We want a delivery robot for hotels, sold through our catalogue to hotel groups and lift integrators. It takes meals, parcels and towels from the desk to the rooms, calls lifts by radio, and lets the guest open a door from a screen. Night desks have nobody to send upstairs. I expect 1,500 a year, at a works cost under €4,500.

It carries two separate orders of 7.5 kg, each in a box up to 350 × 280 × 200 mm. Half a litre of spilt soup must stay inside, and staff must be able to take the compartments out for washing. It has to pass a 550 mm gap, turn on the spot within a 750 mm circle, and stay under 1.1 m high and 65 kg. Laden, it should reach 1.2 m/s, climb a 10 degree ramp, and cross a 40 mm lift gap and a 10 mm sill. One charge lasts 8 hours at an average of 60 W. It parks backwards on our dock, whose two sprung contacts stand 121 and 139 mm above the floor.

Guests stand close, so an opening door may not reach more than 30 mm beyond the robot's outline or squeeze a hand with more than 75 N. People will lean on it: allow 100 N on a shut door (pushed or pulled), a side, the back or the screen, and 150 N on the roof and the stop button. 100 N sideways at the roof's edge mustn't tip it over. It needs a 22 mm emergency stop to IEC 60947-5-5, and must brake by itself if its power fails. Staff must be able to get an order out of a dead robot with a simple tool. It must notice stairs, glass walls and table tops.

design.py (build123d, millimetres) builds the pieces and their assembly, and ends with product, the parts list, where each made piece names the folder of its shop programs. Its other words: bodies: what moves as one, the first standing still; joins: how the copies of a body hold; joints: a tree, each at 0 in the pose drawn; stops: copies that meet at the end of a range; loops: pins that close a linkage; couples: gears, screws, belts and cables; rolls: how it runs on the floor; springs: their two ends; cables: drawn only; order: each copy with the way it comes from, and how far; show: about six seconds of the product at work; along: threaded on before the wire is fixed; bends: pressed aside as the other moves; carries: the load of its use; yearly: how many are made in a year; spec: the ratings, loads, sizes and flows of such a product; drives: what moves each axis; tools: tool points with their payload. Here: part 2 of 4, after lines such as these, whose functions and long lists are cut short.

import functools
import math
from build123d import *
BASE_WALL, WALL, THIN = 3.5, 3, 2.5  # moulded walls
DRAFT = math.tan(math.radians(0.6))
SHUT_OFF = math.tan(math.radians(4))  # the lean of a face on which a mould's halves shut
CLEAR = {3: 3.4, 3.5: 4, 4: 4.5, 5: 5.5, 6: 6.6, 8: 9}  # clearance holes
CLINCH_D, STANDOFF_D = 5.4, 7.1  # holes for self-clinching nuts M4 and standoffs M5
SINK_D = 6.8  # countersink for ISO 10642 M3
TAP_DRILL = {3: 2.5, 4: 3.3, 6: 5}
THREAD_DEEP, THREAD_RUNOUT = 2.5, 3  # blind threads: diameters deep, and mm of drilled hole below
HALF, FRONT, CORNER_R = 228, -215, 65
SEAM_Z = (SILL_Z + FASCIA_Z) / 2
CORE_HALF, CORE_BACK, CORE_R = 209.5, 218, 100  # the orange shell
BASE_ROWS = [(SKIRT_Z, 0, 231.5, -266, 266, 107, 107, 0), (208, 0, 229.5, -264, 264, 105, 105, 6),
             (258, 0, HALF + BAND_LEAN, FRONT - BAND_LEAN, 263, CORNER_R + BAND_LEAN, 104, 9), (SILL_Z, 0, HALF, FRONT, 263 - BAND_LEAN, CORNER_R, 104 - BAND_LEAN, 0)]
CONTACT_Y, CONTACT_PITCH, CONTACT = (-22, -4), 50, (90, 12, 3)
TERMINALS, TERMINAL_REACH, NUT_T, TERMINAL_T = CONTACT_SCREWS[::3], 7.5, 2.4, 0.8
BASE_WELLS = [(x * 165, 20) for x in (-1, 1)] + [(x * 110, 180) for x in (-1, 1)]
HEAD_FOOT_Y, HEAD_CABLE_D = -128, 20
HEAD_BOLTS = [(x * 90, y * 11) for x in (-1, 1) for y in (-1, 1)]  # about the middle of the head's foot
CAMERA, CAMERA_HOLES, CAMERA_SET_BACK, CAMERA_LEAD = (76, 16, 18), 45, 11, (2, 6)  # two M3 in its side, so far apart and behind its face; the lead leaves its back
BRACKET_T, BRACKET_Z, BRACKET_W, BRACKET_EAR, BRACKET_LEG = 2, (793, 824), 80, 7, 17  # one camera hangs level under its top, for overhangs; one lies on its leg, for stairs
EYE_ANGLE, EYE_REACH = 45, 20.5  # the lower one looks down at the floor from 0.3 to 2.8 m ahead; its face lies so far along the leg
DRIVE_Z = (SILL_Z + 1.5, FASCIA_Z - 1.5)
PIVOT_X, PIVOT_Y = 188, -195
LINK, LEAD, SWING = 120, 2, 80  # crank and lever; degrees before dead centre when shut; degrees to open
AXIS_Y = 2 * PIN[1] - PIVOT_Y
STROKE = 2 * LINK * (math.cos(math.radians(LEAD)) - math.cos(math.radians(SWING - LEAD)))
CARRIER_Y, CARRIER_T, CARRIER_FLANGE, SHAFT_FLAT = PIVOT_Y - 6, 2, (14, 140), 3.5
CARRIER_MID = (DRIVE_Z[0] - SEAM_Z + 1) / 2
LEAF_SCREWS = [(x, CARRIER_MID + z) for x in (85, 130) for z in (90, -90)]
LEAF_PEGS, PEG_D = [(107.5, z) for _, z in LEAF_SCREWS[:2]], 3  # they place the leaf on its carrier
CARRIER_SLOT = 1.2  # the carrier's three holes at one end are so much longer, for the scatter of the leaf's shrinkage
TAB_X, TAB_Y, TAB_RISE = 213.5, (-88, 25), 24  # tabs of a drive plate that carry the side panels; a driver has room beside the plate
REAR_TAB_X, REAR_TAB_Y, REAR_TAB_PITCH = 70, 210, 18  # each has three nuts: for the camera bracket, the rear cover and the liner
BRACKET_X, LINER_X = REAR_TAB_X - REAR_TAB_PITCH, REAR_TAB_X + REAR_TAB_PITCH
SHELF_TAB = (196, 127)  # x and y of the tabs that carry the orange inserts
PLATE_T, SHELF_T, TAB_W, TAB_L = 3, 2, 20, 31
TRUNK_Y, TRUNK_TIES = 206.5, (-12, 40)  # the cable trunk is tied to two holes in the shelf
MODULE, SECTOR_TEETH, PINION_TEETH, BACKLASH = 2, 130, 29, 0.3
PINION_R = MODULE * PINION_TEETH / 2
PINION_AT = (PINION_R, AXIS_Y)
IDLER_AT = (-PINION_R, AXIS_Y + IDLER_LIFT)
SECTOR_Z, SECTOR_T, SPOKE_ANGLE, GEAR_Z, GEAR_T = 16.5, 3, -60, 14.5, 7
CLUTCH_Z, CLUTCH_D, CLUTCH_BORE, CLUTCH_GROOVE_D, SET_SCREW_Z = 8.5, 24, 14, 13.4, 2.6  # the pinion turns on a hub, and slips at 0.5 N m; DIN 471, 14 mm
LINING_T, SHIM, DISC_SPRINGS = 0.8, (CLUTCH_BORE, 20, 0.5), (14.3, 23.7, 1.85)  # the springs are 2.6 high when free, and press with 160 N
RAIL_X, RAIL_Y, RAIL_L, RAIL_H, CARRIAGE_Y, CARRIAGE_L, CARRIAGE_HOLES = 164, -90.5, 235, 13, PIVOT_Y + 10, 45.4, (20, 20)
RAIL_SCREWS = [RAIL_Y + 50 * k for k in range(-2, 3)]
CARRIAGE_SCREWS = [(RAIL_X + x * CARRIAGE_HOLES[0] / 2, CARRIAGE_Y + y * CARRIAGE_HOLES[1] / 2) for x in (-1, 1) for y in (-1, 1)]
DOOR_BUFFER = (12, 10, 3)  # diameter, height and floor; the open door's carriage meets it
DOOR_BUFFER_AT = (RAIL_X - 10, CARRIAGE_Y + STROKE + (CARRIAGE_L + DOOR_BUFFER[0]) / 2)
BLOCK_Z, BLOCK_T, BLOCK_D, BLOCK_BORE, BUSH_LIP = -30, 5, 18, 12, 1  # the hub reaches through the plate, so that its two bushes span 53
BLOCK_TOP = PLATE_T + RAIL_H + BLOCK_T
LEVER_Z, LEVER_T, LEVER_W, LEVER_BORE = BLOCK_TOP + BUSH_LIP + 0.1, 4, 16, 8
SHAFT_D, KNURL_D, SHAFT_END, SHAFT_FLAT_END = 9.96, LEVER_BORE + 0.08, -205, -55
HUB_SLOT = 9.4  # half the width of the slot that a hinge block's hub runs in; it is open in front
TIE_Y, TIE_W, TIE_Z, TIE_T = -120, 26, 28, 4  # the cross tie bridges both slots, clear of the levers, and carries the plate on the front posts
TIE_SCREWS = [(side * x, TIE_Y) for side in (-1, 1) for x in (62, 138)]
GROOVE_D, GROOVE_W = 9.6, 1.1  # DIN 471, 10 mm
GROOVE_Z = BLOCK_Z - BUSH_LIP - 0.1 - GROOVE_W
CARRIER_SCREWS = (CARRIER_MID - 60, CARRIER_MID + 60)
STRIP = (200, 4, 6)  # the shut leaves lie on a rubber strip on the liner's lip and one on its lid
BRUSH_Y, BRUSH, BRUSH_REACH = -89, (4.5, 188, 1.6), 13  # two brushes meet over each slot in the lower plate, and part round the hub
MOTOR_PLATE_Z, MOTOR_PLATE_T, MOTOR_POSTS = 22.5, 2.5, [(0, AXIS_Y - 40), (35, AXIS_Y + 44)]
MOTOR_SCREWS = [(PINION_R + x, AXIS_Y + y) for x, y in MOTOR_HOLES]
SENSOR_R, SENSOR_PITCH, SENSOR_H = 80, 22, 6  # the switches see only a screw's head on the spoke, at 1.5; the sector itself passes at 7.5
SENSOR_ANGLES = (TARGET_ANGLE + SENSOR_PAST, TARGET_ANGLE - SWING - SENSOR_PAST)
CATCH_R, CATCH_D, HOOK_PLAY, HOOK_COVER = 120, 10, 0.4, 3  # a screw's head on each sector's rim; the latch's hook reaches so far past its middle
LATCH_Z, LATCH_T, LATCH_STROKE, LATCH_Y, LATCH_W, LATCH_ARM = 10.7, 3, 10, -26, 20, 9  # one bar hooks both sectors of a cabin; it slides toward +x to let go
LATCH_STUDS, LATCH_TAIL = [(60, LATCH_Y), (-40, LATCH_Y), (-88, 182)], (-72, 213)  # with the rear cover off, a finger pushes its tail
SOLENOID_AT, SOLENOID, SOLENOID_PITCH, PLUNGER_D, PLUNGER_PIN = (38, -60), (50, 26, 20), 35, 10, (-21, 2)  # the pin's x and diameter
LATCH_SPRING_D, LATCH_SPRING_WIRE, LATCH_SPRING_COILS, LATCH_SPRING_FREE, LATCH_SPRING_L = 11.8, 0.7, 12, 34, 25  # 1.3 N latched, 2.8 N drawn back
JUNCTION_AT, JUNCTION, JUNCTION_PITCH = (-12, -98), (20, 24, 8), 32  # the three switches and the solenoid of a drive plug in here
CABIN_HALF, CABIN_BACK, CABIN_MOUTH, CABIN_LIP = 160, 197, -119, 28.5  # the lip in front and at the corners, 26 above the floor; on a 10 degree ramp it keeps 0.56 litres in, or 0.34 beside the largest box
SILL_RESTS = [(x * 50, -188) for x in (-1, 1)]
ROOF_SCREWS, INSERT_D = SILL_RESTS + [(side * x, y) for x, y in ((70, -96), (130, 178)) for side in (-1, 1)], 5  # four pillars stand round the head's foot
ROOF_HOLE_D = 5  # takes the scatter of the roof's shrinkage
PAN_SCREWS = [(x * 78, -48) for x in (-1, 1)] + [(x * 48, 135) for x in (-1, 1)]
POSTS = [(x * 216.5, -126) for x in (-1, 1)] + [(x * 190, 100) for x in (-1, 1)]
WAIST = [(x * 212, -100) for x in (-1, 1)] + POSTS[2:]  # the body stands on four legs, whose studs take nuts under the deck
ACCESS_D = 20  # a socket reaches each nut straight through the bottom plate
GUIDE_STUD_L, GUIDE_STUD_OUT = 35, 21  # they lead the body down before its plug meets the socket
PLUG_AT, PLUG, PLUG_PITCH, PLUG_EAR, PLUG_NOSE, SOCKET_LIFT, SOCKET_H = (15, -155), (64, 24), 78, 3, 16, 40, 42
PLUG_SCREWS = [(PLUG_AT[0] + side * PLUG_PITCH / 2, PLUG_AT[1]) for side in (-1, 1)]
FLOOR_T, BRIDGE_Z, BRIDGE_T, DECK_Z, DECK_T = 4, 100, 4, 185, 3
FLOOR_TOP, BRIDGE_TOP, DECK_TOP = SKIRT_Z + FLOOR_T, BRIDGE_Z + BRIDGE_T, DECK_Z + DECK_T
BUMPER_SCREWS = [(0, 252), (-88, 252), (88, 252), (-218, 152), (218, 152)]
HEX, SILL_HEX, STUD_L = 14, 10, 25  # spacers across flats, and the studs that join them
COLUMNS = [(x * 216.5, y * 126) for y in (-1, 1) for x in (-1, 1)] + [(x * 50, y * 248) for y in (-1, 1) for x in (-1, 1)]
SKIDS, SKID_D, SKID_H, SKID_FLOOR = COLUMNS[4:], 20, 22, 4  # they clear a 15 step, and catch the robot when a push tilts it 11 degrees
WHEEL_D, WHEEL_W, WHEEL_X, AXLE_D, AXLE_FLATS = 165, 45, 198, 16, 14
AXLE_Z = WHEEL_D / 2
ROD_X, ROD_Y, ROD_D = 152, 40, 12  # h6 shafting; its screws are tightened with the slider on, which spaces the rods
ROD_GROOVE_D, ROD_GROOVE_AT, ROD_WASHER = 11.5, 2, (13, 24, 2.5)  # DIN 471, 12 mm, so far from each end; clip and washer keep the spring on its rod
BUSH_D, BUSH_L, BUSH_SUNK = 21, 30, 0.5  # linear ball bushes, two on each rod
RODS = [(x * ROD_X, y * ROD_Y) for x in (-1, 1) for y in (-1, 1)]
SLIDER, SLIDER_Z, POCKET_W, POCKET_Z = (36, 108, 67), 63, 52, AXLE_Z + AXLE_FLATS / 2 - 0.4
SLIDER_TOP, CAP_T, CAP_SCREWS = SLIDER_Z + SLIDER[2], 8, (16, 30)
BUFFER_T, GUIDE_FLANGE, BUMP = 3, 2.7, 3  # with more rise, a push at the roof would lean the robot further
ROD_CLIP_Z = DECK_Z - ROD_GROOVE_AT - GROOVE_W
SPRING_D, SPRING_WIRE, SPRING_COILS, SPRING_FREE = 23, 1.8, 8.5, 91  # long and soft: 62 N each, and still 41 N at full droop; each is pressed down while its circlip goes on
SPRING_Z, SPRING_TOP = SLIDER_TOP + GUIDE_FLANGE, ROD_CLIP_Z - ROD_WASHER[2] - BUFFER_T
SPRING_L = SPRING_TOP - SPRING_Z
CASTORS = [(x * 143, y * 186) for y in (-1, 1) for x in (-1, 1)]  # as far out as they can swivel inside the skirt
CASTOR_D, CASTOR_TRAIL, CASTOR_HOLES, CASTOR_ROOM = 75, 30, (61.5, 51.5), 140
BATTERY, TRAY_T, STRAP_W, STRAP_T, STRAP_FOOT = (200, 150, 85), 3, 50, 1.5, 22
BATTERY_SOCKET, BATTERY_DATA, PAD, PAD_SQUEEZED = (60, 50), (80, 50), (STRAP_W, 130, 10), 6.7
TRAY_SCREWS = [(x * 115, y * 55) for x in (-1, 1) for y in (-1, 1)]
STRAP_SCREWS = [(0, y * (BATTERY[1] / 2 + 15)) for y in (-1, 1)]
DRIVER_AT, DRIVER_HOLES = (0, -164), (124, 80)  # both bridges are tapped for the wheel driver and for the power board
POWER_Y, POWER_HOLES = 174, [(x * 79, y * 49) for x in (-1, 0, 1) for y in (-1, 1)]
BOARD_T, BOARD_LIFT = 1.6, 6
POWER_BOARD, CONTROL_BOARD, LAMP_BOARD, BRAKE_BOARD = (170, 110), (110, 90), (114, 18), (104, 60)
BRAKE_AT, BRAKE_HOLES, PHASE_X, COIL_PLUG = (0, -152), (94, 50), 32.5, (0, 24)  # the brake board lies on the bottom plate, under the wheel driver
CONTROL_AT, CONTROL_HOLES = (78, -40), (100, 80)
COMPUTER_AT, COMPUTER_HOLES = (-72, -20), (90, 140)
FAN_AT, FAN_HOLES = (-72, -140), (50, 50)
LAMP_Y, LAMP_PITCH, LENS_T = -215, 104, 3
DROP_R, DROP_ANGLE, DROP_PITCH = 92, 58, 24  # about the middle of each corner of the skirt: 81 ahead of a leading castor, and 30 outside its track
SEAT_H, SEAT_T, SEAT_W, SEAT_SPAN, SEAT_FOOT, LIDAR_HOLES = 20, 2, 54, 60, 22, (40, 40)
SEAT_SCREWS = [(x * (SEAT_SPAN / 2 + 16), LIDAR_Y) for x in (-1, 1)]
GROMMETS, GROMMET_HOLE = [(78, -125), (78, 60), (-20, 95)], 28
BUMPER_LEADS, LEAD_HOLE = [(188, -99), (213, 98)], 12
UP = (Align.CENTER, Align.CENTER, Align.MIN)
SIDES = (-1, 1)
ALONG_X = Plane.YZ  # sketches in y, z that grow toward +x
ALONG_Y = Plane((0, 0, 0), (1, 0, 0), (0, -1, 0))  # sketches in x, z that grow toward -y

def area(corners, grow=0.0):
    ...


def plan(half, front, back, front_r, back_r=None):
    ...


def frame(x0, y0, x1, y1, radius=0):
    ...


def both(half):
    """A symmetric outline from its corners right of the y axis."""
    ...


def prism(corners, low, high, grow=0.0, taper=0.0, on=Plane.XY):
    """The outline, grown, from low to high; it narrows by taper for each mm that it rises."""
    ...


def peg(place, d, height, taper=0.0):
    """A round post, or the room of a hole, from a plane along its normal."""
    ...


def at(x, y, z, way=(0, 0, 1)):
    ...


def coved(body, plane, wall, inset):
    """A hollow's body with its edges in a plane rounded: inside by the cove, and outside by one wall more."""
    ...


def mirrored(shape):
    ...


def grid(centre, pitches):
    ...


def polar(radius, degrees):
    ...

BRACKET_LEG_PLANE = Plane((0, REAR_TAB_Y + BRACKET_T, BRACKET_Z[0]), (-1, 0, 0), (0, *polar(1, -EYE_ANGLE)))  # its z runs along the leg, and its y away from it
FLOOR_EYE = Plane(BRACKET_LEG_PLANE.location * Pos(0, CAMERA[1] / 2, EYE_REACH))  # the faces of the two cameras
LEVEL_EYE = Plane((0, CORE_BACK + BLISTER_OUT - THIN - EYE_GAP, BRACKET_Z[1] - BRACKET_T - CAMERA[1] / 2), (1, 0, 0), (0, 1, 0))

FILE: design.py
CABIN = both([(128, -205.5, 12), (CABIN_HALF, -140, 20), (CABIN_HALF, CABIN_BACK, 25)])
CABIN_H, LINER_FOOT, LID_T, LID_RIM, LID_GAP = SEAM_Z - SHELF_T / 2 - DRIVE_Z[0], 1.2, 2, 5, 3.2  # it slides out between the screws in floor and ceiling
LINER_H, LINER_GATE = CABIN_H - LINER_FOOT - LID_T - LID_GAP, (0, 50)
LINER_FLOORS = [z + LINER_FOOT for z in (DRIVE_Z[0], SEAM_Z + SHELF_T / 2)]
LINER_SCREW_Z, LINER_SEAT_Y = CABIN_H - LINER_FOOT - TAB_RISE, REAR_TAB_Y - PLATE_T  # two screws high in the back wall hold it


def liner_body(inset=0.0):
    return coved(prism(CABIN, inset, LINER_H + bool(inset), THIN - inset, -DRAFT), Plane.XY.offset(inset), THIN, inset)


def liner_mouth(grow=0.0):
    """The opening, above a lip that keeps spills in; the leaves swing through its corners."""
    edge = [(-300, CABIN_LIP, 0), (CABIN_MOUTH, CABIN_LIP, 10), (CABIN_MOUTH + SHUT_OFF * (320 - CABIN_LIP), 320, 0), (-300, 320, 0)]
    return prism(edge, -220, 220, grow, on=ALONG_X)


def liner_fixings(d, height, taper=0.0):
    """Round each of the two screws, from the tab that it bears on."""
    return [peg(at(side * LINER_X, LINER_SEAT_Y, LINER_SCREW_Z, (0, -1, 0)), d, height, taper) for side in SIDES]


def make_liner():
    """A tub with three walls and an unbroken floor, on runners that keep it off the tips of the drive's screws."""
    with BuildPart() as liner:
        add(liner_body())
        add(liner_fixings(9, 6, -DRAFT * 2))
        add(liner_body(THIN), mode=Mode.SUBTRACT)
        add(liner_mouth(), mode=Mode.SUBTRACT)
        add([prism(frame(side * x - 0.75, -175, side * x + 0.75, 190), -LINER_FOOT, 1) for side in SIDES for x in (15, 50, 75, 105, 135)])
        add(liner_fixings(CLEAR[4] + 0.5, 10, DRAFT), mode=Mode.SUBTRACT)
    return liner.part


def make_liner_lid():
    """It is bonded to the top of the tub's walls, which is z = 0. Its rim fits inside them, and in front takes a push on the shut leaves."""
    with BuildPart() as lid:
        add(prism(CABIN, 0, -LID_RIM, THIN, DRAFT))
        add(coved(prism(CABIN, 0, -LID_RIM, THIN - LID_T + 0.2, -DRAFT), Plane.XY, LID_T, LID_T), mode=Mode.SUBTRACT)
        add(prism(CABIN, 0, LID_T, THIN))
        add(prism(CABIN, 0, LID_T, THIN + DRAFT * LINER_H) & prism(frame(-200, CABIN_MOUTH + SHUT_OFF * (LINER_H - CABIN_LIP), 200, 250), 0, LID_T))
    return lid.part


# ---------------------------------------------------------------- chassis and frame
# Each plate has a list of cut holes (x, y, diameter) and one of tapped holes (x, y, thread).

def sized(places, d):
    return [(x, y, d) for x, y in places]


def pierced(face, holes):
    """A flat outline less its round holes."""
    with BuildSketch() as flat:
        add(face)
        for x, y, d in holes:
            with Locations((x, y)):
                Circle(d / 2, mode=Mode.SUBTRACT)
    return flat.sketch


def plate(flat, thickness, tapped=()):
    with BuildPart() as sheet:
        extrude(pierced(flat, tapped), amount=thickness, dir=(0, 0, 1))
    return sheet.part


SKIRT_CORNER = (BASE_ROWS[0][2] - BASE_ROWS[0][5], BASE_ROWS[0][4] - BASE_ROWS[0][5])  # the middle of a corner's arc


def in_corner(side, way, radius, degrees):
    """Where a place about the middle of a corner's arc lies, and the way that it faces."""
    x, y = polar(radius, degrees)
    return Pos(side * (SKIRT_CORNER[0] + x), way * (SKIRT_CORNER[1] + y)) * Rot(0, 0, math.degrees(math.atan2(way * y, side * x)) - 90)


def floor_flat():
    outward = math.degrees(math.atan2(CASTORS[3][1] - SKIRT_CORNER[1], CASTORS[3][0] - SKIRT_CORNER[0]))
    with BuildSketch() as flat:
        add(area(plan(*BASE_ROWS[0][2:7]), -BASE_WALL - 1))
        add([area(frame(side * 171, -84, side * 260, 84, 8)) for side in SIDES], mode=Mode.SUBTRACT)  # drive wheels
        RectangleRounded(BATTERY[0] + 6, BATTERY[1] + 8, 4, mode=Mode.SUBTRACT)
        RectangleRounded(STRAP_W + 6, BATTERY[1] + 2 * STRAP_FOOT + 8, 4, mode=Mode.SUBTRACT)
        with Locations((0, LAMP_Y)):
            SlotOverall(LAMP_PITCH - 14, 9, mode=Mode.SUBTRACT)
        with Locations(*[in_corner(side, way, 90, outward) for way in SIDES for side in SIDES]):
            Rectangle(116, 44, mode=Mode.SUBTRACT)  # a castor's room is open to the corner
    return pierced(flat.sketch, sized(CASTORS, CASTOR_ROOM) + sized(COLUMNS + RODS, CLEAR[6]) + sized(BUMPER_LEADS, LEAD_HOLE) + sized(WAIST, ACCESS_D))


LAMP_SCREWS = [(x * LAMP_PITCH / 2, LAMP_Y) for x in SIDES]
DROPS = [in_corner(side, way, DROP_R, DROP_ANGLE) for way in SIDES for side in SIDES]
DROP_EYES = [tuple(place.position)[:2] for place in DROPS]
DROP_SCREWS = [tuple((place * Pos(side * DROP_PITCH / 2, 0)).position)[:2] for place in DROPS for side in SIDES]
DRIVER_SCREWS, BRAKE_SCREWS, POWER_SCREWS = grid(DRIVER_AT, DRIVER_HOLES), grid(BRAKE_AT, BRAKE_HOLES), [(x, POWER_Y + y) for x, y in POWER_HOLES]
FLOOR_TAPS = sized([(x * way, y * way) for way in SIDES for x, y in BUMPER_SCREWS] + TRAY_SCREWS, 4) + sized(LAMP_SCREWS + BRAKE_SCREWS, 3)


def make_bottom_plate():
    return plate(floor_flat(), FLOOR_T, FLOOR_TAPS)


def bridge_flat():
    holes = sized([p for p in COLUMNS if p[1] > 0], CLEAR[6]) + sized([hole for castor in CASTORS[2:] for hole in grid(castor, CASTOR_HOLES)], CLEAR[8])
    return pierced(area(plan(225.5, 112, 260, 6, 101)), holes + sized(DROP_EYES[2:], 9) + sized(CASTORS[2:], 44) + [(0, POWER_Y, 80)])


BRIDGE_TAPS = sized([(x, -y) for x, y in DRIVER_SCREWS] + POWER_SCREWS + DROP_SCREWS[4:], 3)


def make_castor_bridge():
    return plate(bridge_flat(), BRIDGE_T, BRIDGE_TAPS)


def deck_flat():
    with BuildSketch() as flat:
        add(area(plan(225.5, -256, 256, 100)))
        add(area(frame(-33, -280, 33, -175, 6)), mode=Mode.SUBTRACT)  # the base shell goes on and off with both its buttons
    holes = sized(COLUMNS + RODS + WAIST, CLEAR[6]) + sized(SILL_RESTS, CLEAR[4]) + sized(BASE_WELLS, CLINCH_D) + sized(GROMMETS, GROMMET_HOLE)
    return pierced(flat.sketch, holes + [(*FAN_AT, 57), (*COMPUTER_AT, 100), (*CONTROL_AT, 64)] + sized([(x * 160, -175) for x in SIDES], 70) + sized([(x * 168, 150) for x in SIDES], 56))


DECK_TAPS = sized(SEAT_SCREWS + PLUG_SCREWS + grid(COMPUTER_AT, COMPUTER_HOLES) + grid(FAN_AT, FAN_HOLES) + grid(CONTROL_AT, CONTROL_HOLES), 3)


def make_deck():
    return plate(deck_flat(), DECK_T, DECK_TAPS)


def tray_flat():
    return pierced(area(plan(125, -102, 102, 12)), sized(TRAY_SCREWS, CLEAR[4]))


TRAY_TAPS, STRAP_SPAN, STRAP_H = sized(STRAP_SCREWS, 3), BATTERY[1] + 0.5, BATTERY[2] + PAD_SQUEEZED


def make_battery_tray():
    return plate(tray_flat(), TRAY_T, TRAY_TAPS)


def hat(span, height, foot, width, t):
    """A strip bent over a span along x, with a foot on each side; inside radius one thickness."""
    a = span / 2
    half = [(a, height, t), (a, 0, 2 * t), (a + foot + t, 0, 0), (a + foot + t, t, 0), (a + t, t, t), (a + t, height + t, 2 * t)]
    return prism([*half, *((-x, y, r) for x, y, r in reversed(half))], -width / 2, width / 2, on=ALONG_Y)


def make_battery_strap():
    with BuildPart() as strap:
        add(hat(STRAP_SPAN, STRAP_H, STRAP_FOOT, STRAP_W, STRAP_T))
        with Locations(*[(y, x) for x, y in STRAP_SCREWS]):
            Hole(CLEAR[3] / 2)
    return strap.part


def make_lidar_seat():
    with BuildPart() as seat:
        add(hat(SEAT_SPAN, SEAT_H - SEAT_T, SEAT_FOOT, SEAT_W, SEAT_T))
        with Locations(*[(x, 0) for x, _ in SEAT_SCREWS]):
            Hole(CLEAR[3] / 2)
        with GridLocations(*LIDAR_HOLES, 2, 2):
            Hole(CLEAR[3] / 2)
    return seat.part


SPACERS = {"low": BRIDGE_Z - FLOOR_TOP, "mid": DECK_Z - BRIDGE_TOP, "waist": DRIVE_Z[0] - PLATE_T - DECK_TOP, "post": CABIN_H,
           "tie": DRIVE_Z[0] - TIE_Z - TIE_T - DECK_TOP}
ROD_L = DECK_Z - FLOOR_TOP


def tapped_end(part_end, thread):
    """The room of a blind tapped hole: the thread, the tap drill below it, and the drill's point."""
    core, deep = TAP_DRILL[thread] / 2, THREAD_DEEP * thread
    with BuildPart() as hole:
        with BuildSketch(Plane.XZ):
            Polygon((0, 0), (thread / 2, 0), (thread / 2, deep), (core, deep), (core, deep + THREAD_RUNOUT), (0, deep + THREAD_RUNOUT + core * 0.6), align=None)
        revolve()
    return part_end * hole.part


def spacer(length, across=HEX, thread=6):
    with BuildPart() as bar:
        with BuildSketch():
            RegularPolygon(across / 2, 6, major_radius=False)
        extrude(amount=length)
        add([tapped_end(at(0, 0, 0), thread), tapped_end(at(0, 0, length, (0, 0, -1)), thread)], mode=Mode.SUBTRACT)
    return bar.part


def make_low_spacer():
    return spacer(SPACERS["low"])


def make_mid_spacer():
    return spacer(SPACERS["mid"])


def make_waist_spacer():
    return spacer(SPACERS["waist"])


def make_tie_spacer():
    return spacer(SPACERS["tie"])


def make_sill_spacer():
    return spacer(SPACERS["waist"], SILL_HEX, 4)


def make_frame_post():
    return spacer(SPACERS["post"])


def make_guide_rod():
    with BuildPart() as rod:
        Cylinder(ROD_D / 2, ROD_L, align=UP)
        chamfer(rod.edges().filter_by(GeomType.CIRCLE), 0.5)
        add([Pos(0, 0, z) * ring(ROD_GROOVE_D, ROD_D + 1, GROOVE_W) for z in (ROD_GROOVE_AT, ROD_CLIP_Z - FLOOR_TOP)], mode=Mode.SUBTRACT)  # it fits either way up
        add([tapped_end(at(0, 0, 0), 6), tapped_end(at(0, 0, ROD_L, (0, 0, -1)), 6)], mode=Mode.SUBTRACT)
    return rod.part


SLOT_W, SLOT_DEEP, POCKET_DEEP = AXLE_D + 0.1, SLIDER_TOP - AXLE_Z + AXLE_FLATS / 2, SLIDER_TOP - POCKET_Z


def make_wheel_slider():
    """The axle lies on one flat in the slot, and the cap bears on the other, down between the two towers that hold the bushes."""
    with BuildPart() as slider:
        Box(*SLIDER, align=UP)
        with Locations((0, 0, SLIDER[2] - POCKET_DEEP)):
            Box(SLIDER[0], POCKET_W, POCKET_DEEP, align=UP, mode=Mode.SUBTRACT)
        with Locations((0, 0, SLIDER[2] - SLOT_DEEP)):
            Box(SLIDER[0], SLOT_W, SLOT_DEEP, align=UP, mode=Mode.SUBTRACT)
        with Locations((0, -ROD_Y, SLIDER[2]), (0, ROD_Y, SLIDER[2])):
            CounterSinkHole(BUSH_D / 2, BUSH_D / 2 + 0.4, counter_sink_angle=90)
        with GridLocations(*CAP_SCREWS, 2, 2):
            Hole(3)
    return slider.part


def cap_flat():
    return pierced(area(plan(SLIDER[0] / 2, -25, 25, 3)), sized(grid((0, 0), CAP_SCREWS), CLEAR[6]))


def make_axle_cap():
    return plate(cap_flat(), CAP_T)


GUIDE_L, GUIDE_FLANGE_D = SPRING_TOP - BUMP - SLIDER_TOP, 26


def make_spring_guide():
    """Carries the spring; its tip meets the upper buffer."""
    with BuildPart() as guide:
        add(peg(Plane.XY, GUIDE_FLANGE_D, GUIDE_FLANGE, DRAFT))
        add(peg(Plane.XY, SPRING_D - 2 * SPRING_WIRE - 0.8, GUIDE_L, DRAFT))
        add(peg(Plane.XY, 14.1, GUIDE_L, DRAFT), mode=Mode.SUBTRACT)
    return guide.part


def make_spring():
    return ring(SPRING_D - 2 * SPRING_WIRE, SPRING_D, SPRING_L)


def ring(bore, outside, height):
    with BuildPart() as tube:
        Cylinder(outside / 2, height, align=UP)
        Hole(bore / 2)
    return tube.part


def tab(place, start, face, width, holes, t):
    """A tab from start out to face along the plane's x, bent toward its -y; the plate lies from y = 0 to t. holes: (distance from its middle, diameter)."""
    section = [(start - 1, 0, 0), (face - t, 0, t), (face - t, -TAB_L, 0), (face, -TAB_L, 0), (face, t, 2 * t), (start - 1, t, 0)]
    pins = [peg(Plane(place.from_local_coords((face - t, -TAB_RISE, across)), z_dir=place.x_dir), d, t) for across, d in holes]
    return prism(section, -width / 2, width / 2, on=place) - pins


def tab_plane(x, y, way):
    return Plane((x, y, 0), way, Vector(*way).cross(Vector(0, 0, 1)))


PLATE_HALF, PLATE_FRONT, PLATE_BACK, SHELF_NOTCH = 206, FRONT + 5, 202, 189
DRIVE_TABS = [*((tab_plane(0, y, (side, 0, 0)), PLATE_HALF, TAB_X, TAB_W, [(0, CLEAR[3.5])]) for side in SIDES for y in TAB_Y),
              *((tab_plane(side * REAR_TAB_X, 0, (0, 1, 0)), PLATE_BACK, REAR_TAB_Y, 3 * REAR_TAB_PITCH, [(k * REAR_TAB_PITCH, CLINCH_D) for k in (-1, 0, 1)]) for side in SIDES)]
SHELF_TABS = [*((tab_plane(0, SHELF_TAB[1], (side, 0, 0)), SHELF_NOTCH, SHELF_TAB[0], TAB_W, [(0, CLEAR[3.5])]) for side in SIDES),
              *((tab_plane(side * LINER_X, 0, (0, 1, 0)), PLATE_BACK, LINER_SEAT_Y + SHELF_T, TAB_W, [(0, CLINCH_D)]) for side in SIDES)]
SENSORS = [(side * (PIVOT_X + polar(SENSOR_R, angle)[0]), AXIS_Y + polar(SENSOR_R, angle)[1], 90 + side * (angle - 90))  # shut and open on one sector, shut on the other
           for side, angle in ((1, SENSOR_ANGLES[0]), (1, SENSOR_ANGLES[1]), (-1, SENSOR_ANGLES[0]))]
LOCK_SCREWS = [(x, y + way * pitch / 2) for (x, y), pitch in ((SOLENOID_AT, SOLENOID_PITCH), (JUNCTION_AT, JUNCTION_PITCH)) for way in SIDES]
SENSOR_SCREWS = [(x + polar(way * SENSOR_PITCH / 2, angle)[0], y + polar(way * SENSOR_PITCH / 2, angle)[1]) for x, y, angle in SENSORS for way in SIDES]
DRIVE_TAPS = sized([(side * x, y) for side in SIDES for x, y in [DOOR_BUFFER_AT, *((RAIL_X, y) for y in RAIL_SCREWS)]] + SENSOR_SCREWS + [IDLER_AT, *MOTOR_POSTS, *PAN_SCREWS]
                   + LOCK_SCREWS + [(-x, y) for x, y in PLUG_SCREWS], 3) + sized(LATCH_STUDS, 4)


def drive_plate_flat():
    with BuildSketch() as flat:
        add(area(both([(223.5, PLATE_FRONT, 60), (223.5, -116.5, 2), (PLATE_HALF, -112, 3), (PLATE_HALF, PLATE_BACK, 90)])))
        add([area(frame(side * PIVOT_X - HUB_SLOT, FRONT - 20, side * PIVOT_X + HUB_SLOT, PIVOT_Y + STROKE + 11, HUB_SLOT - 0.4)) for side in SIDES], mode=Mode.SUBTRACT)
        add([area(frame(side * PIVOT_X, FRONT, side * HALF, PIVOT_Y + 5)) for side in SIDES], mode=Mode.SUBTRACT)  # no horn is left outside the slot
    clinched = sized([(side * PIVOT_X, AXIS_Y) for side in SIDES] + TIE_SCREWS, STANDOFF_D)
    return pierced(flat.sketch, sized(POSTS, CLEAR[6]) + sized(ROOF_SCREWS, ROOF_HOLE_D) + clinched)


def make_drive_plate():
    """Floor of the lower cabin and ceiling of the upper one; the door drive stands on its far side."""
    with BuildPart() as sheet:
        add(plate(drive_plate_flat(), PLATE_T, DRIVE_TAPS))
        add([tab(*sizes, PLATE_T) for sizes in DRIVE_TABS])
    return sheet.part


def tie_flat():
    """Its ends stop flush with the tubes under them, 1.8 inside the roof; the lower one's ears take the body's front legs."""
    (post, _), (x, y), front, back, ear = POSTS[1], WAIST[1], TIE_Y - TIE_W / 2, TIE_Y + TIE_W / 2, 8
    edge = [(post + 6, front, 6), (post + 6, TIE_Y, 20), (x + ear, y + ear, 7), (x - ear, y + ear, 7), (x - ear - 4, back, 4)]
    return pierced(area(both(edge)), sized(POSTS[:2] + WAIST[:2], CLEAR[6]) + sized(TIE_SCREWS, CLEAR[5]))


def make_cross_tie():
    return plate(tie_flat(), TIE_T)


def shelf_flat():
    side = CORE_HALF - THIN  # the orange inserts lie on this edge
    edge = [(223.5, PLATE_FRONT, 60), (223.5, -117.5, 2), (side, -117.5, 1), (side, 111, 3), (SHELF_NOTCH, 111, 2), (SHELF_NOTCH, PLATE_BACK, 62)]
    return pierced(area(both(edge)), sized(POSTS, CLEAR[6]) + [(x, PLATE_BACK - 5, 4) for x in TRUNK_TIES] + [(0, y, 130) for y in (-85, 85)])


def make_shelf():
    """It lies in the seam between the two rows of leaves."""
    with BuildPart() as sheet:
        add(plate(shelf_flat(), SHELF_T))
        add([tab(*sizes, SHELF_T) for sizes in SHELF_TABS])
    return sheet.part


BRACKET_TOP_END = LEVEL_EYE.origin.Y - 4
BRACKET_SCREWS = [(side * BRACKET_X, DRIVE_Z[1] - TAB_RISE) for side in SIDES]
BRACKET_EARS = frame(-BRACKET_X - BRACKET_EAR, BRACKET_SCREWS[0][1] - BRACKET_EAR, BRACKET_X + BRACKET_EAR, BRACKET_SCREWS[0][1] + BRACKET_EAR, 4)
BRACKET_WINDOW = frame(-9, BRACKET_Z[0] + 6, 9, BRACKET_Z[1] - 10, 3)  # both cameras' plugs pass here
CAMERA_SCREWS = [Pos(side * CAMERA_HOLES / 2, -CAMERA[1] / 2, -CAMERA_SET_BACK) * Rot(90, 0, 0) for side in SIDES]  # in the camera's frame, pointing out of it


def make_camera_bracket():
    """It is screwed to the rear tabs of the upper drive plate, so that the frame which carries the lidar aims both cameras."""
    t, y, (low, top) = BRACKET_T, REAR_TAB_Y, BRACKET_Z
    tip, under = (tuple(BRACKET_LEG_PLANE.from_local_coords((0, v, BRACKET_LEG)))[1:] for v in (0, -t))
    knee = low - t * math.tan(math.radians(90 - EYE_ANGLE) / 2)
    section = [(y, top, 2 * t), (BRACKET_TOP_END, top, 0), (BRACKET_TOP_END, top - t, 0), (y + t, top - t, t), (y + t, low, t), (*tip, 0), (*under, 0), (y, knee, 2 * t)]
    with BuildPart() as bracket:
        add(prism(section, -BRACKET_W / 2, BRACKET_W / 2, on=ALONG_X))
        add(prism(BRACKET_EARS, -y, -y - t, on=ALONG_Y))
        add(prism(BRACKET_WINDOW, -y, -y - t, on=ALONG_Y), mode=Mode.SUBTRACT)
        add([peg(at(x, y, z, (0, 1, 0)), CLEAR[4], t) for x, z in BRACKET_SCREWS], mode=Mode.SUBTRACT)
        add([peg(Plane(eye.location * screw), CLEAR[3], t) for eye in (FLOOR_EYE, LEVEL_EYE) for screw in CAMERA_SCREWS], mode=Mode.SUBTRACT)
    return bracket.part


def nut_plate_flat(back=17):
    return pierced(area(plan(HEAD_BOLTS[-1][0] + 10, -18, back, 4)), [(0, 0, HEAD_CABLE_D + 2)])


NUT_PLATE_T, NUT_PLATE_TAPS, ROOF_PLATE_T = 4, sized(HEAD_BOLTS, 4), 2.5


def make_head_plate():
    return plate(nut_plate_flat(), NUT_PLATE_T, NUT_PLATE_TAPS)

def roof_plate_flat():
    """Roof and head are clamped between this and the head plate; it reaches back to two of the roof's pillars."""
    return pierced(nut_plate_flat(24), sized(HEAD_BOLTS, CLEAR[4]))


def make_roof_plate():
    return plate(roof_plate_flat(), ROOF_PLATE_T)


def contact_flat():
    return area(plan(CONTACT[0] / 2, -CONTACT[1] / 2, CONTACT[1] / 2, 3))


def make_contact_bar():
    with BuildPart() as bar:
        extrude(contact_flat(), amount=CONTACT[2])
        with Locations(*[(x * CONTACT_PITCH / 2, 0, CONTACT[2]) for x in SIDES]):
            CounterSinkHole(CLEAR[3] / 2, SINK_D / 2, counter_sink_angle=90)
    return bar.part


def lamp_flat():
    return pierced(area(plan(LAMP_BOARD[0] / 2, -LAMP_BOARD[1] / 2, LAMP_BOARD[1] / 2, 3)), [(x, 0, CLEAR[3]) for x, _ in LAMP_SCREWS])


def make_lamp_lens():
    return plate(lamp_flat(), LENS_T)


def board(size, holes):
    return plate(pierced(area(plan(size[0] / 2, -size[1] / 2, size[1] / 2, 3)), sized(holes, 3.2)), BOARD_T)


def make_power_board():
    return board(POWER_BOARD, POWER_HOLES)


def make_control_board():
    return board(CONTROL_BOARD, grid((0, 0), CONTROL_HOLES))


def make_brake_board():
    return board(BRAKE_BOARD, grid((0, 0), BRAKE_HOLES))


def make_lamp_board():
    return board(LAMP_BOARD, [(x, 0) for x, _ in LAMP_SCREWS])


# ---------------------------------------------------------------- door drive

def tooth_edges(teeth, angles, thin=0.0):
    """Involute teeth of 20 degrees at the given angles, rising, joined along the root circle; thin comes off all round."""
    pitch, pressure = MODULE * teeth / 2, math.radians(20)
    base, root, tip = pitch * math.cos(pressure), pitch - 1.25 * MODULE - thin, pitch + MODULE - thin

    def half(r):
        turn = math.acos(min(base / r, 1))
        return math.degrees((math.pi * MODULE - BACKLASH - 4.4 * thin) / 4 / pitch + math.tan(pressure) - pressure - math.tan(turn) + turn)

    edges, last = [], None
    for angle in angles:
        up, down = ([polar(r, angle + way * half(r)) for r in (root, pitch - 0.2, tip)] for way in SIDES)
        edges += [Edge.make_line(last, up[0])] if last else []
        edges += [Edge.make_three_point_arc(*up), Edge.make_line(up[2], down[2]), Edge.make_three_point_arc(*down[::-1])]
        last = down[0]
    return edges


def sector_flat():
    """The crank pin lies on +x, and the teeth trail behind it."""
    step, rim = 360 / SECTOR_TEETH, LINK - 8
    teeth = tooth_edges(SECTOR_TEETH, [-90 - LEAD + k * step for k in range(-2, 32)])
    first, last = teeth[0] @ 0, teeth[-1] @ 1
    ends = math.degrees(math.atan2(first.Y, first.X)), math.degrees(math.atan2(last.Y, last.X))
    with BuildSketch() as flat:
        with BuildLine():
            add(teeth)
            Polyline(last, polar(last.length, 0), polar(rim, 0))
            ThreePointArc(polar(rim, 0), polar(rim, ends[0] / 2), polar(rim, ends[0]))
            Line(polar(rim, ends[0]), first)
        make_face()
        with Locations((LINK / 2 - 1, 0)):
            SlotCenterToCenter(LINK - 2, 18)
        with Locations(polar(LINK / 2 - 2, SPOKE_ANGLE)):
            SlotCenterToCenter(LINK - 4, 14, rotation=SPOKE_ANGLE)
        Circle(15)
    return pierced(flat.sketch, [(LINK, 0, CLEAR[3])])


SECTOR_SEATS = [(0, 0, 16)]  # reamed
SECTOR_TAPS = [(*polar(SENSOR_R, SPOKE_ANGLE), 6), (*polar(CATCH_R, -90 - LEAD), 6)]  # for the switches' target and the latch's catch


def make_sector():
    return plate(sector_flat(), SECTOR_T, SECTOR_SEATS + SECTOR_TAPS)


GEAR_WEB, GEAR_DISH = 2.5, 2 * PINION_R - 9.5


def gear_blank(draft=0.0):
    """The dish clears the heads of the motor's screws."""
    def rim(z, thin):
        teeth = tooth_edges(PINION_TEETH, [(k + 0.5) * 360 / PINION_TEETH for k in range(PINION_TEETH)], thin)
        return Pos(0, 0, z) * Wire([*teeth, Edge.make_line(teeth[-1] @ 1, teeth[0] @ 0)])

    with BuildPart() as gear:
        if draft:
            add(Solid.make_loft([rim(0, draft * GEAR_T), rim(GEAR_T, 0)], ruled=True))
        else:
            extrude(Face(rim(0, 0)), amount=GEAR_T, dir=(0, 0, 1))
        add(peg(at(0, 0, GEAR_WEB), GEAR_DISH, GEAR_T, -DRAFT * 2), mode=Mode.SUBTRACT)
    return gear.part


def make_pinion(reamed=True):
    """Its web is the clutch's plate."""
    with BuildPart() as gear:
        add(gear_blank(DRAFT))
        add(peg(Plane.XY, CLUTCH_BORE - 0.6 * (not reamed), GEAR_WEB, -0.03 * (not reamed)), mode=Mode.SUBTRACT)
    return gear.part


def make_idler():
    with BuildPart() as gear:
        add(gear_blank())
        add(peg(Plane.XY, 13, MOTOR_PLATE_Z - GEAR_Z - 0.3, DRAFT * 2))
        Hole(4)
    return gear.part


# Studs: foot diameter and height, journal diameter, whole height, bore
SECTOR_STUD = (20, SECTOR_Z - 3 - PLATE_T, 9.96, SECTOR_Z + 5.2 - PLATE_T, STANDOFF_D + 0.1)
IDLER_STUD = (12, GEAR_Z - PLATE_T, 7.8, MOTOR_PLATE_Z - PLATE_T, 3.2)  # two more of these carry the motor plate
LATCH_STUD = (12, LATCH_Z - PLATE_T, 7.8, LATCH_Z + LATCH_T + 0.3 - PLATE_T, 4.2)
CLUTCH_HUB = (CLUTCH_D, GEAR_Z - LINING_T - CLUTCH_Z, CLUTCH_BORE - 0.1, MOTOR_PLATE_Z - 0.5 - CLUTCH_Z, 8)  # its bore is reamed
CLUTCH_CLIP_Z = GEAR_Z + GEAR_WEB + SHIM[2] + DISC_SPRINGS[2]
CLUTCH_GROOVE_Z = CLUTCH_CLIP_Z - 0.1 - CLUTCH_Z
CRANK_PIN = (11, LEVER_Z - BUSH_LIP - SECTOR_Z - SECTOR_T - 0.3, 5.96, 7, 3)  # its bore is tapped


def stud(foot, shoulder, journal, height, bore):
    with BuildPart() as pin:
        Cylinder(foot / 2, shoulder, align=UP)
        Cylinder(journal / 2, height, align=UP)
        chamfer(pin.edges().filter_by(GeomType.CIRCLE).group_by(Axis.Z)[-1], 0.4)
        Hole(bore / 2)
    return pin.part


def make_sector_stud():
    return stud(*SECTOR_STUD)


def make_idler_stud():
    return stud(*IDLER_STUD)


def make_crank_pin():
    return stud(*CRANK_PIN)


def make_latch_stud():
    return stud(*LATCH_STUD)


def make_clutch_hub():
    """A set screw holds it on the flat of the motor's shaft. Lining, pinion, shim and disc springs lie between its collar and a circlip."""
    with BuildPart() as hub:
        add(stud(*CLUTCH_HUB))
        add(Pos(0, 0, CLUTCH_GROOVE_Z) * ring(CLUTCH_GROOVE_D, CLUTCH_D, GROOVE_W), mode=Mode.SUBTRACT)
        add(peg(at(0, 0, SET_SCREW_Z, (0, 1, 0)), 3, CLUTCH_D), mode=Mode.SUBTRACT)
    return hub.part


CATCH_X, HOOK_Y = PIVOT_X - CATCH_R, AXIS_Y + CATCH_D / 2 + HOOK_PLAY


def hook(x):
    """From its back round to its root, for a catch at x; the closing door's catch rides down the ramp."""
    tip = x - HOOK_COVER
    return [(tip + LATCH_STROKE, HOOK_Y + 17, 3), (tip, HOOK_Y + 2, 2), (tip, HOOK_Y, 0), (tip + LATCH_STROKE, HOOK_Y, 1)]


def latch_flat():
    """In the frame of its drive, latched."""
    right, left = (side * CATCH_X - HOOK_COVER + LATCH_STROKE for side in (1, -1))
    front, back, (tail, end), (pad, pad_y), pin = LATCH_Y - LATCH_W / 2, LATCH_Y + LATCH_W / 2, LATCH_TAIL, LATCH_STUDS[2], (PLUNGER_PIN[0], SOLENOID_AT[1])
    lug = [(pin[0] - 4.5, front, 3), (pin[0] - 4.5, pin[1] - 6, 3), (pin[0] + 4.5, pin[1] - 6, 3), (pin[0] + 4.5, front, 3)]
    handle = [(left + LATCH_ARM, 85, 20), (tail + 4, 125, 20), (tail + 4, end, 3), (tail - 4, end, 3), (tail - 4, pad_y + 9, 3), (pad - LATCH_STROKE - 9, pad_y + 9, 6),
              (pad - LATCH_STROKE - 9, pad_y - 9, 6), (tail - 4, pad_y - 9, 3), (tail - 4, 124, 20), (left, 83, 20)]
    edge = [(left, front, 4), *lug, (right + LATCH_ARM, front, 4), (right + LATCH_ARM, HOOK_Y + 17, 3), *hook(CATCH_X), (right, back, 4), (left + LATCH_ARM, back, 4), *handle, *hook(-CATCH_X)]
    with BuildSketch() as flat:
        add(area(edge))
        with Locations(*[(x - LATCH_STROKE / 2, y) for x, y in LATCH_STUDS]):
            SlotOverall(LATCH_STROKE + LATCH_STUD[2] + 0.1, LATCH_STUD[2] + 0.3, mode=Mode.SUBTRACT)
    return pierced(flat.sketch, [(*pin, PLUNGER_PIN[1] + 0.4)])


def make_latch_bar():
    return plate(latch_flat(), LATCH_T)


def make_latch_spring():
    return ring(LATCH_SPRING_D - 2 * LATCH_SPRING_WIRE, LATCH_SPRING_D, LATCH_SPRING_L)


def motor_plate_flat():
    edge = [(-38, AXIS_Y - 8, 6), (-6, AXIS_Y - 49, 6), (52, AXIS_Y - 43, 6), (52, AXIS_Y + 53, 6), (28, AXIS_Y + 53, 6), (-38, AXIS_Y + 10, 6)]
    return pierced(area(edge), sized([IDLER_AT, *MOTOR_POSTS], CLEAR[3]) + sized(MOTOR_SCREWS, CLEAR[4]) + [(*PINION_AT, 14)])


def make_motor_plate():
    return plate(motor_plate_flat(), MOTOR_PLATE_T)


def lever_flat():
    """The leaf's shaft is at the origin, and the crank pin on +x."""
    with BuildSketch() as flat:
        with Locations((LINK / 2, 0)):
            SlotCenterToCenter(LINK, LEVER_W)
    return flat.sketch


LEVER_SEATS = [(x, 0, LEVER_BORE) for x in (0, LINK)]  # reamed


def make_lever():
    return plate(lever_flat(), LEVER_T, LEVER_SEATS)


def block_holes(reamed):
    bore = peg(at(0, 0, BLOCK_TOP, (0, 0, -1)), BLOCK_BORE - 0.6 * (not reamed), BLOCK_TOP - BLOCK_Z, 0.015 * (not reamed))
    mouths = [at(x - PIVOT_X, y - PIVOT_Y, BLOCK_TOP, (0, 0, -1)) for x, y in CARRIAGE_SCREWS]
    return [bore, *(peg(mouth, CLEAR[3] + 0.2, BLOCK_T, 0.02) + peg(mouth, SINK_D, 2, 1) for mouth in mouths)]


def make_hinge_block_a(reamed=True):
    """Die cast; the bore is reamed for two bushes. The pivot is its z axis."""
    seat = PLATE_T + RAIL_H
    dx, dy = RAIL_X - PIVOT_X, CARRIAGE_Y - PIVOT_Y
    with BuildPart() as block:
        add(prism([(dx - 15, dy - 15, 3), (0, -7.5, 0), (6, 5, 0), (dx + 15, dy + 15, 3), (dx - 15, dy + 15, 3)], BLOCK_TOP, seat, 0, 0.02))
        add(peg(at(0, 0, BLOCK_TOP, (0, 0, -1)), BLOCK_D, BLOCK_TOP - BLOCK_Z, 0.016))
        add(prism([(dx + 14, 0, 1), (dx + 19, 0, 1), (dx + 19, dy + 8, 1), (dx + 14, dy + 14, 1)], BLOCK_TOP, PLATE_T + 2, 0, 0.02))  # a gusset beside the carriage
        add(block_holes(reamed), mode=Mode.SUBTRACT)
    return block.part


def make_hinge_block_b():
    return mirrored(make_hinge_block_a())


SHAFT_TOP = LEVER_Z + LEVER_T


def make_leaf_shaft():
    """The lever is pressed onto its knurled end, in a jig that times it to the flat. The flat faces the meeting edge, so that the screw holes lie where a push on the leaf bends it least."""
    with BuildPart() as shaft:
        add(peg(at(0, 0, SHAFT_END), SHAFT_D, LEVER_Z - SHAFT_END))
        add(peg(at(0, 0, LEVER_Z), KNURL_D, LEVER_T))
        rims = shaft.edges().filter_by(GeomType.CIRCLE).group_by(Axis.Z)
        chamfer(rims[0] + rims[-1], 0.3)
        add(Pos(0, 0, GROOVE_Z) * ring(GROOVE_D, SHAFT_D + 1, GROOVE_W), mode=Mode.SUBTRACT)
        add(prism(frame(-6, -6, 6, -SHAFT_FLAT), SHAFT_END - 1, SHAFT_FLAT_END), mode=Mode.SUBTRACT)  # the carrier's flat
        add([peg(at(0, -6, z, (0, 1, 0)), 4, 12) for z in CARRIER_SCREWS], mode=Mode.SUBTRACT)
    return shaft.part


CARRIER_ROOT = SHAFT_FLAT + 2 * CARRIER_T  # where the flange's bend ends
CARRIER_HOLES, CARRIER_HOLE_D = [(SHAFT_FLAT, z - CARRIER_MID, PIVOT_Y - CARRIER_Y + CARRIER_T) for z in CARRIER_SCREWS], 4.2  # drilled after bending


def carrier_flat():
    """x runs from the shaft toward the meeting edge."""
    reach, tall, half = PIVOT_X - LEAF_SCREWS[0][0] + 8, LEAF_SCREWS[0][1] - CARRIER_MID + 9, CARRIER_FLANGE[1] / 2
    upper = [(CARRIER_ROOT, half, 0), (CARRIER_ROOT + 5, half, 3), (24, tall, 5), (reach, tall, 8), (reach, tall - 18, 8), (36, tall - 40, 15)]
    edge = [*upper, *((x, -y, r) for x, y, r in reversed(upper))]
    holes = [(PIVOT_X - x, z - CARRIER_MID, d) for x, z, d in sized(LEAF_SCREWS, CLEAR[3.5]) + sized(LEAF_PEGS, PEG_D + 0.2)]
    with BuildSketch() as flat:
        add(area(edge))
        for x, y, d in holes:
            if y < 0:  # one peg places the leaf; the other, in its slot, only keeps it square
                with Locations((x, y)):
                    SlotCenterToCenter(CARRIER_SLOT, d, rotation=90, mode=Mode.SUBTRACT)
    return pierced(flat.sketch, [(x, y, d) for x, y, d in holes if y > 0])


def make_leaf_carrier():
    """The leaf is screwed to it on the bench. With the doors open, the flange's two screws face the front."""
    t, (high, length) = CARRIER_T, CARRIER_FLANGE
    section = [(CARRIER_ROOT + 1, 0, 0), (SHAFT_FLAT, 0, 2 * t), (SHAFT_FLAT, high, 0), (SHAFT_FLAT + t, high, 0), (SHAFT_FLAT + t, t, t), (CARRIER_ROOT + 1, t, 0)]
    with BuildPart() as carrier:
        add(plate(carrier_flat(), t))
        add(prism(section, -length / 2, length / 2, on=ALONG_Y))
        add([peg(at(*place, (1, 0, 0)), CARRIER_HOLE_D, t) for place in CARRIER_HOLES], mode=Mode.SUBTRACT)
    return carrier.part


# ---------------------------------------------------------------- bought parts

BUTTON_HEADS = {3: (5.7, 1.65), 4: (7.6, 2.2), 5: (9.5, 2.75), 6: (10.5, 3.3), 8: (14, 4.4)}  # ISO 7380
PAN_HEADS = {2.9: (5.5, 2.4), 3.5: (6.6, 2.9)}


def turned(*profile):
    with BuildPart() as part:
        with BuildSketch(Plane.XZ):
            Polygon(*profile, align=None)
        revolve()
    return part.part


def socketed(screw, top, key, depth):
    with BuildPart() as part:
        add(screw)
        with BuildSketch(Plane.XY.offset(top)):
            RegularPolygon(key / 2, 6, major_radius=False)
        extrude(amount=-depth, mode=Mode.SUBTRACT)
    return part.part


@functools.cache
def button_screw(d, length):
    head, high = BUTTON_HEADS[d]
    return socketed(turned((0, -length), (d / 2, -length), (d / 2, 0), (head / 2, 0), (head / 2, high * 0.2), (head * 0.4, high * 0.7), (head * 0.26, high), (0, high)), high, d * 0.6, high * 0.6)


@functools.cache
def tapping_screw(d, length):
    head, high = PAN_HEADS[d]
    return turned((0, -length), (d * 0.1, -length), (d / 2, d * 0.8 - length), (d / 2, 0), (head / 2, 0), (head / 2, high * 0.55), (head / 3, high), (0, high))


def cap_screw(length):
    """ISO 4762 M6."""
    return socketed(turned((0, -length), (3, -length), (3, 0), (5, 0), (5, 6), (0, 6)), 6, 5, 3.3)


def make_rail_screw():
    return socketed(turned((0, -8), (1.5, -8), (1.5, 0), (2.75, 0), (2.75, 3), (0, 3)), 3, 2.5, 1.5)


def sunk_screw(length):
    """ISO 10642 M3."""
    return socketed(turned((0, -length), (1.5, -length), (1.5, -1.86), (3.36, 0), (0, 0)), 0, 2, 1.1)


def make_set_screw():
    return socketed(turned((0, -5), (1.15, -5), (1.5, -4.65), (1.5, 0), (0, 0)), 0, 1.5, 1.5)


def make_column_stud():
    return turned((0, -STUD_L), (3, -STUD_L), (3, 0), (0, 0))


def make_guide_stud():
    return turned((0, -GUIDE_STUD_L), (3, -GUIDE_STUD_L), (3, -4), (0.75, 0), (0, 0))


def make_skid():
    r = SKID_D / 2
    return turned((3.3, 0), (r, 0), (r, 2.5 - SKID_H), (r - 2.5, -SKID_H), (6, -SKID_H), (6, -SKID_FLOOR), (3.3, -SKID_FLOOR))


def make_slider_bush():
    """Linear ball bush for a 12 h6 shaft in a 21 H7 bore; retaining compound holds it."""
    r, bore = BUSH_D / 2 - 0.01, ROD_D / 2 + 0.02
    with BuildPart() as bush:
        add(turned((bore, 0), (r - 0.4, 0), (r, 0.4), (r, BUSH_L - 0.4), (r - 0.4, BUSH_L), (bore, BUSH_L)))
        add([Pos(0, 0, z) * ring(BUSH_D - 1, BUSH_D + 1, 1.3) for z in (3.5, BUSH_L - 4.8)], mode=Mode.SUBTRACT)
    return bush.part


def make_socket_standoff():
    """M3, 5.5 across flats; its stud points down."""
    flats, pitch, stud_l, down = 5.5, 0.5, 6, (Align.CENTER, Align.CENTER, Align.MAX)
    with BuildPart() as standoff:
        Cylinder(0.59 * flats, SOCKET_LIFT, align=UP)
        chamfer(standoff.edges().filter_by(GeomType.CIRCLE), 0.08 * flats)
        with BuildSketch():
            RegularPolygon(flats / 2, 6, major_radius=False, rotation=30)
        extrude(amount=SOCKET_LIFT, mode=Mode.INTERSECT)
        with Locations((0, 0, SOCKET_LIFT)):
            Cylinder(1.5, stud_l, align=down, mode=Mode.SUBTRACT)
        Cylinder(1.5 - 0.65 * pitch, 1.5 * pitch, align=down)  # undercut
        with Locations((0, 0, -1.5 * pitch)):
            Cylinder(1.5, stud_l - 1.5 * pitch, align=down)
        chamfer(standoff.edges().group_by(Axis.Z)[0], 0.6 * pitch)
    return standoff.part


def nut(d, flats, high, collar=0.0):
    """A hexagon nut; a lock nut has a collar with its nylon ring on top."""
    with BuildPart() as part:
        with BuildSketch():
            RegularPolygon(flats / 2, 6, major_radius=False)
        extrude(amount=high)
        Cylinder(flats * 0.45, high + collar, align=UP)
        Hole(d / 2)
    return part.part


def make_clinch_nut():
    return turned((2, -0.9), (CLINCH_D / 2, -0.9), (CLINCH_D / 2, 0), (3.95, 0), (3.95, 2), (2, 2))


def insert(d, length):
    return turned((d / 2, 0), (d / 2 + 0.5, 0), (d / 2 + 0.5, -length), (d / 2, -length))


def make_terminal():
    """A ring terminal, its barrel bent square to the ring."""
    with BuildPart() as terminal:
        with BuildSketch():
            with Locations((TERMINAL_REACH / 2, 0)):
                SlotCenterToCenter(TERMINAL_REACH, 5.7)
            Circle(1.6, mode=Mode.SUBTRACT)
        extrude(amount=TERMINAL_T)
        add(peg(at(TERMINAL_REACH, 0, 0), 4.6, 11))
    return terminal.part


def circlip(groove):
    with BuildPart() as clip:
        with BuildSketch():
            with Locations((0, -0.4)):
                Circle(groove / 2 + 1.4)
            with Locations((0, groove / 2 + 1.4)):
                RectangleRounded(7.6, 3.8, 1.5)
                with GridLocations(4.2, 1, 2, 1):
                    Circle(0.75, mode=Mode.SUBTRACT)
                Rectangle(1, 6, mode=Mode.SUBTRACT)
            Circle(groove / 2, mode=Mode.SUBTRACT)
        extrude(amount=1)
    return clip.part


def make_door_buffer():
    d, high, floor = DOOR_BUFFER
    return turned((1.6, 0), (d / 2, 0), (d / 2, high - 1), (d / 2 - 1, high), (3.2, high), (3.2, floor), (1.6, floor))


def make_door_strip():
    with BuildPart() as strip:
        Box(*STRIP, align=(Align.CENTER, Align.MAX, Align.MIN))
    return strip.part


def make_slot_brush():
    """Its bristles reach from its back to x = 0."""
    back, length, high = BRUSH
    with BuildPart() as brush:
        add(prism(frame(BRUSH_REACH, -length / 2, BRUSH_REACH + back, length / 2), 0, high))
        add(prism(frame(0.1, -length / 2, BRUSH_REACH, length / 2), 0.5, high - 0.5))
    return brush.part


def flanged_bush(bore, outside, length, flange, thick):
    """ISO 2795 or ISO 3547; the flange stands on z = 0, and the outside is 0.04 tight in a reamed seat."""
    r, seat, end = bore / 2 + 0.01, outside / 2 + 0.02, thick - length
    return turned((r, thick), (flange / 2, thick), (flange / 2, 0), (seat, 0), (seat, end + 0.4), (seat - 0.4, end), (r, end))


def grommet(hole, panel):
    """Pushed in from above, its tapered lip first."""
    r = hole / 2
    return turned((r - 2, -2), (r - 0.5, -2), (r + hole / 16, 0), (r, 0), (r, panel), (r + 2, panel), (r + 2, panel + 2), (r - 2, panel + 2))


AXLE_END, AXLE_SHOULDER = ROD_X - SLIDER[0] / 2 - 4 - WHEEL_X, ROD_X + SLIDER[0] / 2 - WHEEL_X
STACK_R, STACK_W, SLOTS, SLOT_R, POLES, MAGNET_R, RIM_R = 54, 24, 27, 39, 30, (54.6, 57.6), 65
STACK_BORE_R, YOKE_T, YOKE_W = SLOT_R - 5, 4, 28
HUB_BEARING, HUB_BEARING_Z, SPIDER_T, LEAD_PORT_D = (AXLE_D, 35, 11), 8, 6, 4.5


def make_hub_stator():
    """The slotted stack of a hub motor, of insulated sheets 0.5 thick; z points outward from the middle of the tyre."""
    with BuildPart() as stator:
        with BuildSketch(Plane.XY.offset(-STACK_W / 2)):
            Circle(STACK_R)
            Circle(STACK_BORE_R, mode=Mode.SUBTRACT)
            with PolarLocations(SLOT_R + 8, SLOTS):
                Rectangle(16, 4, mode=Mode.SUBTRACT)
        extrude(amount=STACK_W)
    return stator.part


def make_hub_axle():
    """With the spider that carries the stack."""
    with BuildPart() as axle:
        Cylinder(STACK_BORE_R, SPIDER_T)
        Cylinder(10, 2 * HUB_BEARING_Z)
        add(Pos(0, 0, -4.6) * ring(46, 2 * SLOT_R - 11, 1.6))  # the board of the Hall sensors and the encoder
        add(peg(at(0, 0, AXLE_END), AXLE_D, HUB_BEARING_Z + HUB_BEARING[2] - AXLE_END))
        add(peg(at(0, 0, AXLE_SHOULDER), 22, 5))
        add([prism(frame(-10, way * AXLE_FLATS / 2, 10, way * 10), AXLE_SHOULDER - SLIDER[0] - 0.1, AXLE_SHOULDER) for way in SIDES], mode=Mode.SUBTRACT)  # the flats end in shoulders
        add(peg(at(0, 0, AXLE_END), 8, -AXLE_END), mode=Mode.SUBTRACT)  # the leads leave here
        with Locations((0, 0, -(SPIDER_T / 2 + HUB_BEARING_Z) / 2)):
            Cylinder(LEAD_PORT_D / 2, STACK_BORE_R, rotation=(0, 90, 0), mode=Mode.SUBTRACT)  # the phases enter the bore from one side, the sensors' wires from the other
    return axle.part


def make_hub_winding():
    with BuildPart() as winding:
        add([Pos(0, 0, z) * ring(2 * SLOT_R, 2 * STACK_R - 4, 3.4) for z in (STACK_W / 2, -STACK_W / 2 - 3.4)])
        with PolarLocations(SLOT_R + 6.5, SLOTS):
            Box(12, 3.8, STACK_W + 1)
    return winding.part


def make_hub_magnets():
    with BuildPart() as magnets:
        Cylinder(MAGNET_R[1], STACK_W)
        Hole(MAGNET_R[0])
        with PolarLocations(MAGNET_R[0], POLES):
            Box(5, 1, STACK_W, mode=Mode.SUBTRACT)
    return magnets.part


def make_hub_yoke():
    """The steel ring behind the magnets, which leads their flux from pole to pole; the shell is cast round it."""
    with BuildPart() as yoke:
        Cylinder(MAGNET_R[1] + YOKE_T, YOKE_W)
        Hole(MAGNET_R[1])
    return yoke.part


def make_hub_rotor():
    """The shell with its screwed side cover, and a seat for each bearing."""
    seat, inner, outer = HUB_BEARING[1] / 2, HUB_BEARING_Z, HUB_BEARING_Z + HUB_BEARING[2]
    room = [(seat, outer), (seat, inner), (22, inner), (22, 16), (MAGNET_R[1], 16)]
    with BuildPart() as rotor:
        add(turned((0, 23), (22, 23), (28, 20), (56, 20), (58, 22), (RIM_R, 22), (RIM_R, -22), (58, -22), (56, -20), (28, -20), (22, -22.5), (8.1, -22.5), (8.1, -20), (14, -20), (14, -outer),
                   *((r, -z) for r, z in room), *room[::-1], (14, outer), (14, 20), (0, 20)))
        with Locations((0, 0, -21.5)):
            with PolarLocations(50, 6):
                Cylinder(3.5, 2, align=UP)
        add(make_hub_yoke(), mode=Mode.SUBTRACT)
    return rotor.part


def make_hub_tyre():
    with BuildPart() as tyre:
        Cylinder(WHEEL_D / 2, WHEEL_W)
        fillet(tyre.edges().filter_by(GeomType.CIRCLE), 9)
        add([Pos(0, 0, z - 1.25) * ring(WHEEL_D - 4, WHEEL_D + 4, 2.5) for z in (-7, 7)], mode=Mode.SUBTRACT)
        Hole(RIM_R)
    return tyre.part


CASTOR_AXLE = (0, CASTOR_TRAIL, CASTOR_D / 2 - BRIDGE_Z)  # below the top of its plate


def make_castor_plate():
    with BuildPart() as top:
        add(prism(plan(38.5, -33.5, 33.5, 6), -2.5, 0))
        with GridLocations(*CASTOR_HOLES, 2, 2):
            Hole(4.1)
        add(turned((0, -2.5), (18, -2.5), (23, -6.6), (5, -6.6), (5, -14.2), (7.4, -14.2), (5, -16.6), (0, -16.6)))  # upper race and king pin
    return top.part
